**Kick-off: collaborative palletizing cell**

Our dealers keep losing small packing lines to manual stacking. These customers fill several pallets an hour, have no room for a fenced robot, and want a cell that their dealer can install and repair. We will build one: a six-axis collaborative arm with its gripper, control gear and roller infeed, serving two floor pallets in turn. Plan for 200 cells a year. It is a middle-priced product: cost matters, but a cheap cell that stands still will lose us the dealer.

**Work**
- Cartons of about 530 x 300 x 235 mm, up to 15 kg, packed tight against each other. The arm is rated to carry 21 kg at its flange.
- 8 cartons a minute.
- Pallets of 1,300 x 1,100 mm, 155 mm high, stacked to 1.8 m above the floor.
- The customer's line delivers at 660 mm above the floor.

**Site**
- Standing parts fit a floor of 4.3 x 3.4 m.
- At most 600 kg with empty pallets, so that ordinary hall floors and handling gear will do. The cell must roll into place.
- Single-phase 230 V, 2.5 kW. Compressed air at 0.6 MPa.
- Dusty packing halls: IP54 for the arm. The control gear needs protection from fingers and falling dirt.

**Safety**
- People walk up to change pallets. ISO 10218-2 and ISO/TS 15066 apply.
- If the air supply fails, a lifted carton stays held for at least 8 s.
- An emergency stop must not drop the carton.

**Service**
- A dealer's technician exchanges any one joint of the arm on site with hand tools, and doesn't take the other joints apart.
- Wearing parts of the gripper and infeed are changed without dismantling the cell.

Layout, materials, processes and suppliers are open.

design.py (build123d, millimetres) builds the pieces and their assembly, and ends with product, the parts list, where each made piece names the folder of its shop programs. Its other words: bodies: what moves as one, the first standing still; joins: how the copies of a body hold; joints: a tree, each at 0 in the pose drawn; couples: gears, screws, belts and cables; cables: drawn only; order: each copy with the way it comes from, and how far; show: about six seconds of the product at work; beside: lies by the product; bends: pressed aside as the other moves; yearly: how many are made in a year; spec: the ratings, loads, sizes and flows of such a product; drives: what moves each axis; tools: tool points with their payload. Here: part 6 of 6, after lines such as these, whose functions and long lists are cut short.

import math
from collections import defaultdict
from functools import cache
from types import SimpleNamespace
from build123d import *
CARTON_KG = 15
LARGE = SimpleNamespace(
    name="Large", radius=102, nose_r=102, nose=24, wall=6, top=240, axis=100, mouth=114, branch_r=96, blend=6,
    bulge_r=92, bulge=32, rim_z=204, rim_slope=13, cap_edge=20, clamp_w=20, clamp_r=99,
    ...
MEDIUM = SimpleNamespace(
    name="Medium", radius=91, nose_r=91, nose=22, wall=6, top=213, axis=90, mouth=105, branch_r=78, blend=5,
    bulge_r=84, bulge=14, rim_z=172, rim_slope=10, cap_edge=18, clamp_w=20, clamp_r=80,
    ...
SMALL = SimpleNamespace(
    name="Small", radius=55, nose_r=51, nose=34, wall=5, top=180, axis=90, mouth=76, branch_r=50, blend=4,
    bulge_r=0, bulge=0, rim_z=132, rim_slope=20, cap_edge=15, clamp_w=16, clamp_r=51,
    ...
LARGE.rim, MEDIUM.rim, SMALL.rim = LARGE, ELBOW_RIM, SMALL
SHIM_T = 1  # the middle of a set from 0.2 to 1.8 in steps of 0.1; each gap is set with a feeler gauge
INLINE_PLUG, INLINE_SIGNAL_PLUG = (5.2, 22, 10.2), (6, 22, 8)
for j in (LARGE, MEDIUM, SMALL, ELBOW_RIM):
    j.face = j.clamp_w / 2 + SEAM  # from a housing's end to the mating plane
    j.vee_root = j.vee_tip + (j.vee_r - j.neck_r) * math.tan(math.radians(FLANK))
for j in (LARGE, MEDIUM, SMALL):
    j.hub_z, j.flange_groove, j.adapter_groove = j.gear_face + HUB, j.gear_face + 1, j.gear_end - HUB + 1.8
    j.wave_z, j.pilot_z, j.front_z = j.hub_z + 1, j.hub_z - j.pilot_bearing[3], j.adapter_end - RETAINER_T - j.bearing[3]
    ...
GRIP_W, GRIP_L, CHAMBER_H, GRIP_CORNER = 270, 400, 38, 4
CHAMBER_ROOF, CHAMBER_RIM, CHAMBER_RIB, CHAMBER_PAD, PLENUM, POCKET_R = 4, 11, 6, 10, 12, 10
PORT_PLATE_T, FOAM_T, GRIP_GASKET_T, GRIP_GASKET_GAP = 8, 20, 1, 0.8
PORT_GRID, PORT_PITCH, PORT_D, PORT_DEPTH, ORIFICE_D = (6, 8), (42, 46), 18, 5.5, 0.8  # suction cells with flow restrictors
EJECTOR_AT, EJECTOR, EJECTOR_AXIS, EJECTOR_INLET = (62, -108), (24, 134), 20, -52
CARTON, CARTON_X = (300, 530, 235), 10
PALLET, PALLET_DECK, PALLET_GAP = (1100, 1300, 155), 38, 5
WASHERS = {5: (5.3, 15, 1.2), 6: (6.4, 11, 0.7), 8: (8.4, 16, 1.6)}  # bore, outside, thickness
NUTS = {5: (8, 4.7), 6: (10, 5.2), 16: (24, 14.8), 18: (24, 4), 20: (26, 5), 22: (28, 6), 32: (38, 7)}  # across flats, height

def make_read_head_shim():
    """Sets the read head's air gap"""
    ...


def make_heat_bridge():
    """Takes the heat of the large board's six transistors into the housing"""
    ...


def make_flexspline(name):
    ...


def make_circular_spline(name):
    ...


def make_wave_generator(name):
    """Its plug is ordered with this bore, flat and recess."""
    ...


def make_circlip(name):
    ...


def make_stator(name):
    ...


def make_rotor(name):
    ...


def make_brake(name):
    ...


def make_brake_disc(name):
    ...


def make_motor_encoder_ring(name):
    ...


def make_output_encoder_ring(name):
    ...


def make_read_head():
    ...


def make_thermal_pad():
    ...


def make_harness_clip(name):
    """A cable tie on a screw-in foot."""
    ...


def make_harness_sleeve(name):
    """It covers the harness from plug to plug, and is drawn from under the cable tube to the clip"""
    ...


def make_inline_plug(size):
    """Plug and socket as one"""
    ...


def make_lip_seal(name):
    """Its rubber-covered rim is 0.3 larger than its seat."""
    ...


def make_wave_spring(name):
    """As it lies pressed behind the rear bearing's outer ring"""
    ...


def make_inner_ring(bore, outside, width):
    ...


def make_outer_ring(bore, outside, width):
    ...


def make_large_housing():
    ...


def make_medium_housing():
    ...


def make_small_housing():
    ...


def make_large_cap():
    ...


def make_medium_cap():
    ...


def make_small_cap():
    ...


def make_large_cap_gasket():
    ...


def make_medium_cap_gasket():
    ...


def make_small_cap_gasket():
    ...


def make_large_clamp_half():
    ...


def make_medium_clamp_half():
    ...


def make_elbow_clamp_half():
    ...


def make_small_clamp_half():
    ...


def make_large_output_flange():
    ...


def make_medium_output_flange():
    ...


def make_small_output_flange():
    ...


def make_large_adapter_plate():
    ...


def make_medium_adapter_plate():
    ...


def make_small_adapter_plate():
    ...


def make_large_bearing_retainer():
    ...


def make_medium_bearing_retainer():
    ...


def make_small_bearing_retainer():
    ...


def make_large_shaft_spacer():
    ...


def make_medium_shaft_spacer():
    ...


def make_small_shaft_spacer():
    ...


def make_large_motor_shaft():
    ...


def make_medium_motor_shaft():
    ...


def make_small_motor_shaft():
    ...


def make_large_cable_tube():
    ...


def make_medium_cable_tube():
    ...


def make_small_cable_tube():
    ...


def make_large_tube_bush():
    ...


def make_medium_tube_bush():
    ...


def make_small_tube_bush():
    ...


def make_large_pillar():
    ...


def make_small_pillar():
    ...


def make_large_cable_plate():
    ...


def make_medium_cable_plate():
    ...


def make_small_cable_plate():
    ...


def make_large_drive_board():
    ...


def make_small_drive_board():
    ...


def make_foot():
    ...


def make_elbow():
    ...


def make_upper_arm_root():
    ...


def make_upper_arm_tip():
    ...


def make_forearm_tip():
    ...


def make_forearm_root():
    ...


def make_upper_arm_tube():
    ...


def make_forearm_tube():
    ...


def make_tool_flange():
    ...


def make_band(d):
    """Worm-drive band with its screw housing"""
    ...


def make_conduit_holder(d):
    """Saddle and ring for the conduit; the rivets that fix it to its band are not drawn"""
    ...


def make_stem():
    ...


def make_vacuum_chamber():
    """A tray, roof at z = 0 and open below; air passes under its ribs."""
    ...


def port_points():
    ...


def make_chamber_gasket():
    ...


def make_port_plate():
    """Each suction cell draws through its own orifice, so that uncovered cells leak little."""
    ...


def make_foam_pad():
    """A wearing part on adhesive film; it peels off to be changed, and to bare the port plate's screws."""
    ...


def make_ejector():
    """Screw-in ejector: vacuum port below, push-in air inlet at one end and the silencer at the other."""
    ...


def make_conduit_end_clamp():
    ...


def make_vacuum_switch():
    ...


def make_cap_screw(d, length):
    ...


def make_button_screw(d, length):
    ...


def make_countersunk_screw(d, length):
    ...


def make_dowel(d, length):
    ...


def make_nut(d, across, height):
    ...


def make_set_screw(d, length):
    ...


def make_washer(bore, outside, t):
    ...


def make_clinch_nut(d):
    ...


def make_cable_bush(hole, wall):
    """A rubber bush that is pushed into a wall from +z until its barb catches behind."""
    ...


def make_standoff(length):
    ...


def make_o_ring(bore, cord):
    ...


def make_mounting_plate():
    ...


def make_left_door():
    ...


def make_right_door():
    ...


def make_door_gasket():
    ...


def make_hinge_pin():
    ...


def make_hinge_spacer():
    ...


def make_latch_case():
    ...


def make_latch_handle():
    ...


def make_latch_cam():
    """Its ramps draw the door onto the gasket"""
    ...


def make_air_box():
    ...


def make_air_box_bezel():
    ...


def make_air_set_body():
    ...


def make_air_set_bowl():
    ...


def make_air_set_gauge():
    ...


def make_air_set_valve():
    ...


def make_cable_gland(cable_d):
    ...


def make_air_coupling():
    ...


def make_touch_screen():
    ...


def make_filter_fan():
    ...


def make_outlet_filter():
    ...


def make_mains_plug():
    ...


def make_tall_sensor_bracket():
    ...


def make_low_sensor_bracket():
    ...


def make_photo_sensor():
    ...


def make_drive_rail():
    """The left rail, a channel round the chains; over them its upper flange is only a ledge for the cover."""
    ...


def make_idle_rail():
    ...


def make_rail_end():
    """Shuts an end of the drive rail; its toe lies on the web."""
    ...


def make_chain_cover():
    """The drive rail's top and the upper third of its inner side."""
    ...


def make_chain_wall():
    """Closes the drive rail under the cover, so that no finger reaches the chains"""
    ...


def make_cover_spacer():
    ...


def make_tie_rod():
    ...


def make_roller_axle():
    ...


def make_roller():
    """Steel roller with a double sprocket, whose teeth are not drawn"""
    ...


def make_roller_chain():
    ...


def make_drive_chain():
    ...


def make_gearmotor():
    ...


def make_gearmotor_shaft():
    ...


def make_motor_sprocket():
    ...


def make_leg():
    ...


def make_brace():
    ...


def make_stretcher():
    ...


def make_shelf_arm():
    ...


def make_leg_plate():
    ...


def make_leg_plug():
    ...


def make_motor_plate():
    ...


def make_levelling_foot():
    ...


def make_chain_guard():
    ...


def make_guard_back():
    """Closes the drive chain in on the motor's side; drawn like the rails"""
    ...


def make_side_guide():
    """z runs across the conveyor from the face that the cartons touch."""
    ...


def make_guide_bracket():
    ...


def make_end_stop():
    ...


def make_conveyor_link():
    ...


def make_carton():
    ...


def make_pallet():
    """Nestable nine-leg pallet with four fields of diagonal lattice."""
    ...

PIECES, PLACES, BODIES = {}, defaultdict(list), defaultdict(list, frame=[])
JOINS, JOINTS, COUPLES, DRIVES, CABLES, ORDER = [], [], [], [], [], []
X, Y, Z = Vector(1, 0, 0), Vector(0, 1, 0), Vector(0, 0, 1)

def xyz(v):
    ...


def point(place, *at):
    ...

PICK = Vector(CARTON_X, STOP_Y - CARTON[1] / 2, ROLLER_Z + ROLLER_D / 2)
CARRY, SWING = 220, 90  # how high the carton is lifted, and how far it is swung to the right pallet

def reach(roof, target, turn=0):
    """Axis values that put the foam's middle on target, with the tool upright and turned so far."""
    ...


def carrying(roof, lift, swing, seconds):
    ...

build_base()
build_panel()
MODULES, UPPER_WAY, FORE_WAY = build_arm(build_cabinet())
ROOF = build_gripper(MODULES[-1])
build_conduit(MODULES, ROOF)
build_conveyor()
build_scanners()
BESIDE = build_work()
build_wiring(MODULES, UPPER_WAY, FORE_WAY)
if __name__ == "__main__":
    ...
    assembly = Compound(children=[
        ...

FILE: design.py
        *[place * make_air_coupling() for place in PLACES["Air coupling"]],  # Air coupling
        *[place * make_nut(20, *NUTS[20]) for place in PLACES["Nut M20"]],  # Nut M20
        *[place * make_cable_gland(6) for place in PLACES["Cable gland 6"]],  # Cable gland 6
        *[place * make_cable_gland(14) for place in PLACES["Cable gland 14"]],  # Cable gland 14
        *[place * make_cable_gland(10) for place in PLACES["Cable gland 10"]],  # Cable gland 10
        *[place * make_touch_screen() for place in PLACES["Touch screen"]],  # Touch screen
        *[place * make_button_screw(4, 10) for place in PLACES["Button screw M4x10"]],  # Button screw M4x10
        *[place * make_filter_fan() for place in PLACES["Filter fan"]],  # Filter fan
        *[place * make_tall_sensor_bracket() for place in PLACES["Tall sensor bracket"]],  # Tall sensor bracket
        *[place * make_photo_sensor() for place in PLACES["Photo sensor"]],  # Photo sensor
        *[place * make_nut(18, *NUTS[18]) for place in PLACES["Nut M18"]],  # Nut M18
        *[place * make_air_box() for place in PLACES["Air box"]],  # Air box
        *[place * make_air_box_bezel() for place in PLACES["Air box bezel"]],  # Air box bezel
        *[place * make_cable_bush(16, 2) for place in PLACES["Cable bush 16x2"]],  # Cable bush 16x2
        *[place * make_air_set_body() for place in PLACES["Air set body"]],  # Air set body
        *[place * make_air_set_bowl() for place in PLACES["Air set bowl"]],  # Air set bowl
        *[place * make_air_set_gauge() for place in PLACES["Air set gauge"]],  # Air set gauge
        *[place * make_air_set_valve() for place in PLACES["Air set valve"]],  # Air set valve
        *[place * make_button_screw(5, 12) for place in PLACES["Button screw M5x12"]],  # Button screw M5x12
        *[place * make_nut(5, *NUTS[5]) for place in PLACES["Nut M5"]],  # Nut M5
        *[place * make_door_gasket() for place in PLACES["Door gasket"]],  # Door gasket
        *[place * make_hinge_spacer() for place in PLACES["Hinge spacer"]],  # Hinge spacer
        *[place * make_left_door() for place in PLACES["Left door"]],  # Left door
        *[place * make_clinch_nut(5) for place in PLACES["Clinch nut M5"]],  # Clinch nut M5
        *[place * make_latch_case() for place in PLACES["Latch case"]],  # Latch case
        *[place * make_latch_handle() for place in PLACES["Latch handle"]],  # Latch handle
        *[place * make_latch_cam() for place in PLACES["Latch cam"]],  # Latch cam
        *[place * make_washer(*WASHERS[5]) for place in PLACES["Washer M5"]],  # Washer M5
        *[place * make_button_screw(5, 10) for place in PLACES["Button screw M5x10"]],  # Button screw M5x10
        *[place * make_hinge_pin() for place in PLACES["Hinge pin"]],  # Hinge pin
        *[place * make_right_door() for place in PLACES["Right door"]],  # Right door
        *[place * make_outlet_filter() for place in PLACES["Outlet filter"]],  # Outlet filter
        *[place * make_mounting_plate() for place in PLACES["Mounting plate"]],  # Mounting plate
        *[place * make_cap_screw(16, 35) for place in PLACES["Cap screw M16x35"]],  # Cap screw M16x35
        *[place * make_mains_plug() for place in PLACES["Mains plug"]],  # Mains plug
        *[place * make_dowel(8, 20) for place in PLACES["Dowel 8x20"]],  # Dowel 8x20
        *[place * make_foot() for place in PLACES["Foot"]],  # Foot
        *[place * make_cap_screw(12, 45) for place in PLACES["Cap screw M12x45"]],  # Cap screw M12x45
        *[place * make_dowel(10, 20) for place in PLACES["Dowel 10x20"]],  # Dowel 10x20
        *[place * make_dowel(12, 20) for place in PLACES["Dowel 12x20"]],  # Dowel 12x20
        *[place * make_large_housing() for place in PLACES["Large housing"]],  # Large housing
        *[place * make_stator("Large") for place in PLACES["Large stator"]],  # Large stator
        *[place * make_wave_spring("Large") for place in PLACES["Large wave spring"]],  # Large wave spring
        *[place * make_large_motor_shaft() for place in PLACES["Large motor shaft"]],  # Large motor shaft
        *[place * make_rotor("Large") for place in PLACES["Large rotor"]],  # Large rotor
        *[place * make_inner_ring(55, 72, 9) for place in PLACES["Bearing 6811 inner ring"]],  # Bearing 6811 inner ring
        *[place * make_outer_ring(55, 72, 9) for place in PLACES["Bearing 6811 outer ring"]],  # Bearing 6811 outer ring
        *[place * make_large_adapter_plate() for place in PLACES["Large adapter plate"]],  # Large adapter plate
        *[place * make_large_bearing_retainer() for place in PLACES["Large bearing retainer"]],  # Large bearing retainer
        *[place * make_countersunk_screw(3, 8) for place in PLACES["Countersunk screw M3x8"]],  # Countersunk screw M3x8
        *[place * make_large_shaft_spacer() for place in PLACES["Large shaft spacer"]],  # Large shaft spacer
        *[place * make_o_ring(109, 2) for place in PLACES["O-ring 109x2"]],  # O-ring 109x2
        *[place * make_flexspline("Large") for place in PLACES["Large flexspline"]],  # Large flexspline
        *[place * make_circular_spline("Large") for place in PLACES["Large circular spline"]],  # Large circular spline
        *[place * make_wave_generator("Large") for place in PLACES["Large wave generator"]],  # Large wave generator
        *[place * make_circlip("Large") for place in PLACES["Circlip 52"]],  # Circlip 52
        *[place * make_cap_screw(6, 60) for place in PLACES["Cap screw M6x60"]],  # Cap screw M6x60
        *[place * make_inner_ring(50, 65, 7) for place in PLACES["Bearing 6810 inner ring"]],  # Bearing 6810 inner ring
        *[place * make_outer_ring(50, 65, 7) for place in PLACES["Bearing 6810 outer ring"]],  # Bearing 6810 outer ring

        *[place * make_lip_seal("Large") for place in PLACES["Large lip seal"]],  # Large lip seal
        *[place * make_large_output_flange() for place in PLACES["Large output flange"]],  # Large output flange
        *[place * make_o_ring(113, 2) for place in PLACES["O-ring 113x2"]],  # O-ring 113x2
        *[place * make_large_cable_tube() for place in PLACES["Large cable tube"]],  # Large cable tube
        *[place * make_cap_screw(8, 25) for place in PLACES["Cap screw M8x25"]],  # Cap screw M8x25
        *[place * make_brake("Large") for place in PLACES["Large brake"]],  # Large brake
        *[place * make_brake_disc("Large") for place in PLACES["Large brake disc"]],  # Large brake disc
        *[place * make_cap_screw(4, 30) for place in PLACES["Cap screw M4x30"]],  # Cap screw M4x30
        *[place * make_motor_encoder_ring("Large") for place in PLACES["Large motor encoder ring"]],  # Large motor encoder ring
        *[place * make_washer(LARGE.encoder_d, LARGE.shim_d, SHIM_T) for place in PLACES["Large ring shim"]],  # Large ring shim
        *[place * make_set_screw(3, 4) for place in PLACES["Set screw M3x4"]],  # Set screw M3x4
        *[place * make_heat_bridge() for place in PLACES["Heat bridge"]],  # Heat bridge
        *[place * make_cap_screw(4, 35) for place in PLACES["Cap screw M4x35"]],  # Cap screw M4x35
        *[place * make_thermal_pad() for place in PLACES["Thermal pad"]],  # Thermal pad
        *[place * make_standoff(30) for place in PLACES["Standoff M3x30"]],  # Standoff M3x30
        *[place * make_large_drive_board() for place in PLACES["Large drive board"]],  # Large drive board
        *[place * make_output_encoder_ring("Large") for place in PLACES["Large output encoder ring"]],  # Large output encoder ring
        *[place * make_large_pillar() for place in PLACES["Large pillar"]],  # Large pillar
        *[place * make_cap_screw(4, 70) for place in PLACES["Cap screw M4x70"]],  # Cap screw M4x70
        *[place * make_large_cable_plate() for place in PLACES["Large cable plate"]],  # Large cable plate
        *[place * make_harness_clip("Large") for place in PLACES["Large harness clip"]],  # Large harness clip
        *[place * make_large_tube_bush() for place in PLACES["Large tube bush"]],  # Large tube bush
        *[place * make_harness_sleeve("Large") for place in PLACES["Large harness sleeve"]],  # Large harness sleeve
        *[place * make_read_head() for place in PLACES["Read head"]],  # Read head
        *[place * make_read_head_shim() for place in PLACES["Read head shim"]],  # Read head shim
        *[place * make_inline_plug(INLINE_PLUG) for place in PLACES["In-line plug"]],  # In-line plug
        *[place * make_inline_plug(INLINE_SIGNAL_PLUG) for place in PLACES["In-line signal plug"]],  # In-line signal plug
        *[place * make_button_screw(3, 10) for place in PLACES["Button screw M3x10"]],  # Button screw M3x10
        *[place * make_inner_ring(35, 44, 5) for place in PLACES["Bearing 6707 inner ring"]],  # Bearing 6707 inner ring
        *[place * make_outer_ring(35, 44, 5) for place in PLACES["Bearing 6707 outer ring"]],  # Bearing 6707 outer ring
        *[place * make_inner_ring(25, 32, 4) for place in PLACES["Bearing 6705 inner ring"]],  # Bearing 6705 inner ring
        *[place * make_outer_ring(25, 32, 4) for place in PLACES["Bearing 6705 outer ring"]],  # Bearing 6705 outer ring
        *[place * make_inner_ring(17, 23, 4) for place in PLACES["Bearing 6703 inner ring"]],  # Bearing 6703 inner ring
        *[place * make_outer_ring(17, 23, 4) for place in PLACES["Bearing 6703 outer ring"]],  # Bearing 6703 outer ring
        *[place * make_button_screw(3, 8) for place in PLACES["Button screw M3x8"]],  # Button screw M3x8
        *[place * make_large_clamp_half() for place in PLACES["Large clamp half"]],  # Large clamp half
        *[place * make_cap_screw(6, 25) for place in PLACES["Cap screw M6x25"]],  # Cap screw M6x25
        *[place * make_upper_arm_tube() for place in PLACES["Upper arm tube"]],  # Upper arm tube
        *[place * make_band(130) for place in PLACES["Band 130"]],  # Band 130
        *[place * make_conduit_holder(130) for place in PLACES["Conduit holder 130"]],  # Conduit holder 130
        *[place * make_upper_arm_root() for place in PLACES["Upper arm root"]],  # Upper arm root
        *[place * make_upper_arm_tip() for place in PLACES["Upper arm tip"]],  # Upper arm tip
        *[place * make_countersunk_screw(5, 12) for place in PLACES["Countersunk screw M5x12"]],  # Countersunk screw M5x12
        *[place * make_medium_housing() for place in PLACES["Medium housing"]],  # Medium housing
        *[place * make_stator("Medium") for place in PLACES["Medium stator"]],  # Medium stator
        *[place * make_wave_spring("Medium") for place in PLACES["Medium wave spring"]],  # Medium wave spring
        *[place * make_medium_motor_shaft() for place in PLACES["Medium motor shaft"]],  # Medium motor shaft
        *[place * make_rotor("Medium") for place in PLACES["Medium rotor"]],  # Medium rotor
        *[place * make_inner_ring(40, 52, 7) for place in PLACES["Bearing 6808 inner ring"]],  # Bearing 6808 inner ring
        *[place * make_outer_ring(40, 52, 7) for place in PLACES["Bearing 6808 outer ring"]],  # Bearing 6808 outer ring
        *[place * make_medium_adapter_plate() for place in PLACES["Medium adapter plate"]],  # Medium adapter plate
        *[place * make_medium_bearing_retainer() for place in PLACES["Medium bearing retainer"]],  # Medium bearing retainer
        *[place * make_medium_shaft_spacer() for place in PLACES["Medium shaft spacer"]],  # Medium shaft spacer
        *[place * make_o_ring(97, 2) for place in PLACES["O-ring 97x2"]],  # O-ring 97x2
        *[place * make_flexspline("Medium") for place in PLACES["Medium flexspline"]],  # Medium flexspline
        *[place * make_circular_spline("Medium") for place in PLACES["Medium circular spline"]],  # Medium circular spline
        *[place * make_wave_generator("Medium") for place in PLACES["Medium wave generator"]],  # Medium wave generator
        *[place * make_circlip("Medium") for place in PLACES["Circlip 37"]],  # Circlip 37
        *[place * make_cap_screw(6, 55) for place in PLACES["Cap screw M6x55"]],  # Cap screw M6x55
        *[place * make_inner_ring(35, 47, 7) for place in PLACES["Bearing 6807 inner ring"]],  # Bearing 6807 inner ring
        *[place * make_outer_ring(35, 47, 7) for place in PLACES["Bearing 6807 outer ring"]],  # Bearing 6807 outer ring
        *[place * make_lip_seal("Medium") for place in PLACES["Medium lip seal"]],  # Medium lip seal
        *[place * make_medium_output_flange() for place in PLACES["Medium output flange"]],  # Medium output flange
        *[place * make_o_ring(101, 2) for place in PLACES["O-ring 101x2"]],  # O-ring 101x2
        *[place * make_medium_cable_tube() for place in PLACES["Medium cable tube"]],  # Medium cable tube
        *[place * make_brake("Medium") for place in PLACES["Medium brake"]],  # Medium brake
        *[place * make_brake_disc("Medium") for place in PLACES["Medium brake disc"]],  # Medium brake disc
        *[place * make_cap_screw(4, 25) for place in PLACES["Cap screw M4x25"]],  # Cap screw M4x25
        *[place * make_motor_encoder_ring("Medium") for place in PLACES["Medium motor encoder ring"]],  # Medium motor encoder ring
        *[place * make_washer(MEDIUM.encoder_d, MEDIUM.shim_d, SHIM_T) for place in PLACES["Medium ring shim"]],  # Medium ring shim
        *[place * make_output_encoder_ring("Medium") for place in PLACES["Medium output encoder ring"]],  # Medium output encoder ring
        *[place * make_medium_cable_plate() for place in PLACES["Medium cable plate"]],  # Medium cable plate
        *[place * make_harness_clip("Medium") for place in PLACES["Medium harness clip"]],  # Medium harness clip
        *[place * make_medium_tube_bush() for place in PLACES["Medium tube bush"]],  # Medium tube bush
        *[place * make_harness_sleeve("Medium") for place in PLACES["Medium harness sleeve"]],  # Medium harness sleeve
        *[place * make_dowel(8, 16) for place in PLACES["Dowel 8x16"]],  # Dowel 8x16
        *[place * make_medium_clamp_half() for place in PLACES["Medium clamp half"]],  # Medium clamp half
        *[place * make_elbow_clamp_half() for place in PLACES["Elbow clamp half"]],  # Elbow clamp half
        *[place * make_elbow() for place in PLACES["Elbow"]],  # Elbow
        *[place * make_forearm_tube() for place in PLACES["Forearm tube"]],  # Forearm tube
        *[place * make_band(100) for place in PLACES["Band 100"]],  # Band 100
        *[place * make_conduit_holder(100) for place in PLACES["Conduit holder 100"]],  # Conduit holder 100
        *[place * make_forearm_root() for place in PLACES["Forearm root"]],  # Forearm root
        *[place * make_forearm_tip() for place in PLACES["Forearm tip"]],  # Forearm tip
        *[place * make_cap_screw(6, 16) for place in PLACES["Cap screw M6x16"]],  # Cap screw M6x16
        *[place * make_small_housing() for place in PLACES["Small housing"]],  # Small housing
        *[place * make_stator("Small") for place in PLACES["Small stator"]],  # Small stator
        *[place * make_wave_spring("Small") for place in PLACES["Small wave spring"]],  # Small wave spring
        *[place * make_small_motor_shaft() for place in PLACES["Small motor shaft"]],  # Small motor shaft
        *[place * make_rotor("Small") for place in PLACES["Small rotor"]],  # Small rotor
        *[place * make_inner_ring(30, 42, 7) for place in PLACES["Bearing 6806 inner ring"]],  # Bearing 6806 inner ring
        *[place * make_outer_ring(30, 42, 7) for place in PLACES["Bearing 6806 outer ring"]],  # Bearing 6806 outer ring
        *[place * make_inner_ring(25, 37, 7) for place in PLACES["Bearing 6805 inner ring"]],  # Bearing 6805 inner ring
        *[place * make_outer_ring(25, 37, 7) for place in PLACES["Bearing 6805 outer ring"]],  # Bearing 6805 outer ring
        *[place * make_small_adapter_plate() for place in PLACES["Small adapter plate"]],  # Small adapter plate
        *[place * make_small_bearing_retainer() for place in PLACES["Small bearing retainer"]],  # Small bearing retainer
        *[place * make_small_shaft_spacer() for place in PLACES["Small shaft spacer"]],  # Small shaft spacer
        *[place * make_o_ring(45, 2) for place in PLACES["O-ring 45x2"]],  # O-ring 45x2
        *[place * make_flexspline("Small") for place in PLACES["Small flexspline"]],  # Small flexspline
        *[place * make_circular_spline("Small") for place in PLACES["Small circular spline"]],  # Small circular spline
        *[place * make_wave_generator("Small") for place in PLACES["Small wave generator"]],  # Small wave generator
        *[place * make_circlip("Small") for place in PLACES["Circlip 27"]],  # Circlip 27
        *[place * make_cap_screw(3, 35) for place in PLACES["Cap screw M3x35"]],  # Cap screw M3x35
        *[place * make_lip_seal("Small") for place in PLACES["Small lip seal"]],  # Small lip seal
        *[place * make_small_output_flange() for place in PLACES["Small output flange"]],  # Small output flange
        *[place * make_o_ring(49, 2) for place in PLACES["O-ring 49x2"]],  # O-ring 49x2
        *[place * make_small_cable_tube() for place in PLACES["Small cable tube"]],  # Small cable tube
        *[place * make_cap_screw(4, 20) for place in PLACES["Cap screw M4x20"]],  # Cap screw M4x20
        *[place * make_brake("Small") for place in PLACES["Small brake"]],  # Small brake
        *[place * make_brake_disc("Small") for place in PLACES["Small brake disc"]],  # Small brake disc
        *[place * make_cap_screw(3, 20) for place in PLACES["Cap screw M3x20"]],  # Cap screw M3x20
        *[place * make_motor_encoder_ring("Small") for place in PLACES["Small motor encoder ring"]],  # Small motor encoder ring
        *[place * make_washer(SMALL.encoder_d, SMALL.shim_d, SHIM_T) for place in PLACES["Small ring shim"]],  # Small ring shim
        *[place * make_standoff(25) for place in PLACES["Standoff M3x25"]],  # Standoff M3x25
        *[place * make_small_drive_board() for place in PLACES["Small drive board"]],  # Small drive board
        *[place * make_output_encoder_ring("Small") for place in PLACES["Small output encoder ring"]],  # Small output encoder ring
        *[place * make_small_pillar() for place in PLACES["Small pillar"]],  # Small pillar
        *[place * make_cap_screw(3, 60) for place in PLACES["Cap screw M3x60"]],  # Cap screw M3x60
        *[place * make_small_cable_plate() for place in PLACES["Small cable plate"]],  # Small cable plate
        *[place * make_harness_clip("Small") for place in PLACES["Small harness clip"]],  # Small harness clip
        *[place * make_small_tube_bush() for place in PLACES["Small tube bush"]],  # Small tube bush
        *[place * make_harness_sleeve("Small") for place in PLACES["Small harness sleeve"]],  # Small harness sleeve
        *[place * make_dowel(5, 12) for place in PLACES["Dowel 5x12"]],  # Dowel 5x12
        *[place * make_small_clamp_half() for place in PLACES["Small clamp half"]],  # Small clamp half
        *[place * make_cap_screw(4, 16) for place in PLACES["Cap screw M4x16"]],  # Cap screw M4x16
        *[place * make_tool_flange() for place in PLACES["Tool flange"]],  # Tool flange
        *[place * make_large_cap_gasket() for place in PLACES["Large cap gasket"]],  # Large cap gasket
        *[place * make_large_cap() for place in PLACES["Large cap"]],  # Large cap
        *[place * make_button_screw(3, 16) for place in PLACES["Sealing button screw M3x16"]],  # Sealing button screw M3x16
        *[place * make_medium_cap_gasket() for place in PLACES["Medium cap gasket"]],  # Medium cap gasket
        *[place * make_medium_cap() for place in PLACES["Medium cap"]],  # Medium cap
        *[place * make_small_cap_gasket() for place in PLACES["Small cap gasket"]],  # Small cap gasket
        *[place * make_small_cap() for place in PLACES["Small cap"]],  # Small cap
        *[place * make_dowel(6, 12) for place in PLACES["Dowel 6x12"]],  # Dowel 6x12
        *[place * make_stem() for place in PLACES["Stem"]],  # Stem
        *[place * make_cap_screw(6, 20) for place in PLACES["Cap screw M6x20"]],  # Cap screw M6x20
        *[place * make_vacuum_chamber() for place in PLACES["Vacuum chamber"]],  # Vacuum chamber
        *[place * make_ejector() for place in PLACES["Ejector"]],  # Ejector
        *[place * make_vacuum_switch() for place in PLACES["Vacuum switch"]],  # Vacuum switch
        *[place * make_conduit_end_clamp() for place in PLACES["Conduit end clamp"]],  # Conduit end clamp
        *[place * make_cap_screw(6, 20) for place in PLACES["Sealing cap screw M6x20"]],  # Sealing cap screw M6x20
        *[place * make_chamber_gasket() for place in PLACES["Chamber gasket"]],  # Chamber gasket
        *[place * make_port_plate() for place in PLACES["Port plate"]],  # Port plate
        *[place * make_countersunk_screw(4, 16) for place in PLACES["Countersunk screw M4x16"]],  # Countersunk screw M4x16
        *[place * make_foam_pad() for place in PLACES["Foam pad"]],  # Foam pad
        *[place * make_leg() for place in PLACES["Leg"]],  # Leg
        *[place * make_brace() for place in PLACES["Brace"]],  # Brace
        *[place * make_stretcher() for place in PLACES["Stretcher"]],  # Stretcher
        *[place * make_shelf_arm() for place in PLACES["Shelf arm"]],  # Shelf arm
        *[place * make_motor_plate() for place in PLACES["Motor plate"]],  # Motor plate
        *[place * make_leg_plate() for place in PLACES["Leg plate"]],  # Leg plate
        *[place * make_leg_plug() for place in PLACES["Leg plug"]],  # Leg plug
        *[place * make_levelling_foot() for place in PLACES["Levelling foot"]],  # Levelling foot
        *[place * make_nut(16, *NUTS[16]) for place in PLACES["Nut M16"]],  # Nut M16
        *[place * make_guard_back() for place in PLACES["Guard back"]],  # Guard back
        *[place * make_button_screw(6, 16) for place in PLACES["Button screw M6x16"]],  # Button screw M6x16
        *[place * make_gearmotor() for place in PLACES["Gearmotor"]],  # Gearmotor
        *[place * make_gearmotor_shaft() for place in PLACES["Gearmotor shaft"]],  # Gearmotor shaft
        *[place * make_washer(*WASHERS[8]) for place in PLACES["Washer M8"]],  # Washer M8
        *[place * make_cap_screw(8, 20) for place in PLACES["Cap screw M8x20"]],  # Cap screw M8x20
        *[place * make_motor_sprocket() for place in PLACES["Motor sprocket"]],  # Motor sprocket
        *[place * make_idle_rail() for place in PLACES["Idle rail"]],  # Idle rail
        *[place * make_clinch_nut(6) for place in PLACES["Clinch nut M6"]],  # Clinch nut M6
        *[place * make_tie_rod() for place in PLACES["Tie rod"]],  # Tie rod
        *[place * make_roller() for place in PLACES["Lagged roller"]],  # Lagged roller
        *[place * make_roller_axle() for place in PLACES["Lagged roller axle"]],  # Lagged roller axle
        *[place * make_roller() for place in PLACES["Roller"]],  # Roller
        *[place * make_roller_axle() for place in PLACES["Roller axle"]],  # Roller axle
        *[place * make_button_screw(6, 12) for place in PLACES["Button screw M6x12"]],  # Button screw M6x12
        *[place * make_button_screw(8, 16) for place in PLACES["Button screw M8x16"]],  # Button screw M8x16
        *[place * make_chain_cover() for place in PLACES["Chain cover"]],  # Chain cover
        *[place * make_chain_wall() for place in PLACES["Chain wall"]],  # Chain wall
        *[place * make_rail_end() for place in PLACES["Rail end"]],  # Rail end
        *[place * make_cover_spacer() for place in PLACES["Cover spacer"]],  # Cover spacer
        *[place * make_drive_chain() for place in PLACES["Drive chain"]],  # Drive chain
        *[place * make_roller_chain() for place in PLACES["Roller chain"]],  # Roller chain
        *[place * make_drive_rail() for place in PLACES["Drive rail"]],  # Drive rail
        *[place * make_button_screw(8, 70) for place in PLACES["Button screw M8x70"]],  # Button screw M8x70
        *[place * make_chain_guard() for place in PLACES["Chain guard"]],  # Chain guard
        *[place * make_end_stop() for place in PLACES["End stop"]],  # End stop
        *[place * make_guide_bracket() for place in PLACES["Guide bracket"]],  # Guide bracket
        *[place * make_button_screw(6, 10) for place in PLACES["Button screw M6x10"]],  # Button screw M6x10
        *[place * make_side_guide() for place in PLACES["Side guide"]],  # Side guide
        *[place * make_countersunk_screw(6, 20) for place in PLACES["Countersunk screw M6x20"]],  # Countersunk screw M6x20
        *[place * make_low_sensor_bracket() for place in PLACES["Low sensor bracket"]],  # Low sensor bracket
        *[place * make_button_screw(4, 8) for place in PLACES["Button screw M4x8"]],  # Button screw M4x8
        *[place * make_conveyor_link() for place in PLACES["Conveyor link"]],  # Conveyor link
        *[place * make_pallet() for place in PLACES["Pallet"]],  # Pallet
        *[place * make_carton() for place in PLACES["Carton"]],  # Carton
    ])

product = {
    "name": "Collaborative palletizing cell",
    "yearly": 200,
    "pieces": PIECES,
    "bodies": dict(BODIES),
    "joins": JOINS,
    "joints": JOINTS,
    "couples": COUPLES,
    "bends": [["Door gasket-1", "Left door-1"], ["Door gasket-2", "Right door-1"]],
    # Each rating is the motor's torque through its ratio at 75%, within the reducer's average torque; each speed lies within the motor's rated speed.
    # With the tool down, as the cell works, every axis stays under its rating. At full stretch, with the tool held level under full load, the shoulder is 4% over its rating and wrist 1 draws on its peak.
    "drives": DRIVES,
    # The cell is rated for cartons of 15 kg; the gripper adds 6.
    "tools": [{"on": "Foam pad-1", "at": xyz(point(ROOF, 0, 0, -CHAMBER_H - GRIP_GASKET_GAP - PORT_PLATE_T - FOAM_T)), "payload_kg": CARTON_KG}],
    # Mains, 230 V 16 A: plug, isolator, breaker; from there to the drive supply, the control supply and the inverter.
    # Earth: the mains cable's third core to the earth terminal, whose rail bonds the panel; from there to both supplies, the inverter (and by its cable the conveyor), and studs on pedestal, hood and both doors.
    # 48 V 62 A: drive supply, two contactors in series, bus breaker 50 A, terminal block with the brake chopper, then the harness from board to board. The controller shares out the supply's 3 kW.
    # As far as the elbow each pole has 13 mm2 and four pins of 23 A. The wrists (9 A each) hang on a 30 A fuse on the elbow's board, with 5 mm2 and two such pins a pole.
    # 48 V from ahead of the contactors, in the harness's signal cable with the RS-485 pair and a return: one line keeps the boards' logic and encoders alive, and two stop lines run through the safety relay's contacts.
    # Each has its own fuse, within the 2 A of the plugs and the 0.25 mm2 of its core: 1 A for the logic, 0.5 A for stop line A, 2 A for stop line B (six brakes draw 1.44 A). The harness's minus pole lies parallel to their return.
    # Stop line A is the gate drivers' only supply; stop line B enables that supply and is the brakes' only supply. What the motors feed back reaches neither.
    # Each board drives its motor (four red leads a phase for 44 A rated and 61 A peak on the large board, two for 8 and 13 A on the small) and its brake (thin red lead), and reads the winding thermistor (white), the motor's ring and the read head (grey).
    # A second controller on each board watches phase currents and joint angle against the limits of force and speed and the cell's limits of travel, and cuts the gate drivers' supply. With the cap off, a button on the board frees the brake without drive power.
    # 24 V 10 A: control supply to the fuse block, and from there to safety relay (with the four scanners), PLC (with screen, beacon, sensors and solenoid valve), controller and fan.
    # The stop button's two contacts go to the safety relay. It tells controller and PLC at once, which brake the arm and drop the run signal; 0.3 s later it opens both stop lines, both contactors and the inverter's safe torque off.
    # The latching valve keeps the vacuum. The other button resets the safety relay, and only the start button starts the cell again.
    # Each scanner's two outputs go to the safety relay too, which stops the cell in the same way. After start is pressed the buzzer sounds, and the arm moves only if the scanners' field is clear.
    # That field leaves out the pallets' places, where cartons stand. Reset and start must therefore move from the desk to a place outside the field, in sight of the whole cell; they are still drawn on the desk.
    # The inverter feeds the gearmotor, 230 V 1.2 A. PLC inputs, vacuum switch (in the conduit), pressure switch, stop signal, start button.
    # Air, 0.6 MPa: coupling on the rear wall, air set, non-return valve, receiver, solenoid valve, tube in the conduit, ejector. If the air fails, the receiver feeds the ejector for 10 s, and the arm sets the carton down.
    # The receiver therefore stays charged when the supply is shut. Behind the left door it has its own gauge, a relief valve, a bleed valve that is locked open for service, and a drain.
    "cables": CABLES,
    "order": ORDER,
    "beside": BESIDE,
    "show": [
        {"move": {**reach(ROOF, PICK + Z * (CARTON[2] + CARRY)), "conveyor": 540}, "seconds": 1},
        carrying(ROOF, 0, 0, 0.5),
        *(carrying(ROOF, CARRY * k / 2, 0, 0.35) for k in (1, 2)),
        carrying(ROOF, CARRY, SWING, 1.4),
        *(carrying(ROOF, CARRY + (PALLET[2] - PICK.Z - CARRY) * k / 6, SWING, 0.25) for k in range(1, 7)),
        {"move": {**reach(ROOF, (PICK + Z * CARTON[2]).rotate(Axis.Z, SWING), SWING), "wrist 2": 25}, "seconds": 0.8},
    ],
    # The station weighs about 370 kg; conveyor, locating beams, pallets and cartons are estimated at 150 kg more, and the scanners with their shelves at 6 kg.
    # IP54 is the arm's, with its lip seals and gasketed caps; the cabinet keeps out only fingers and falling dirt
    "spec": {"grams": 526000, "volts": 230, "watts": 2500, "ip": 54,
             "flows": [{"of": "air", "bar": 0.8, "bore": ORIFICE_D - 0.1, "in": xyz(point(ROOF, *port_points()[0], -CHAMBER_H - GRIP_GASKET_GAP - PORT_PLATE_T + 1)), "out": xyz(point(ROOF, *EJECTOR_AT, -CHAMBER_PAD - 3))}]},
}
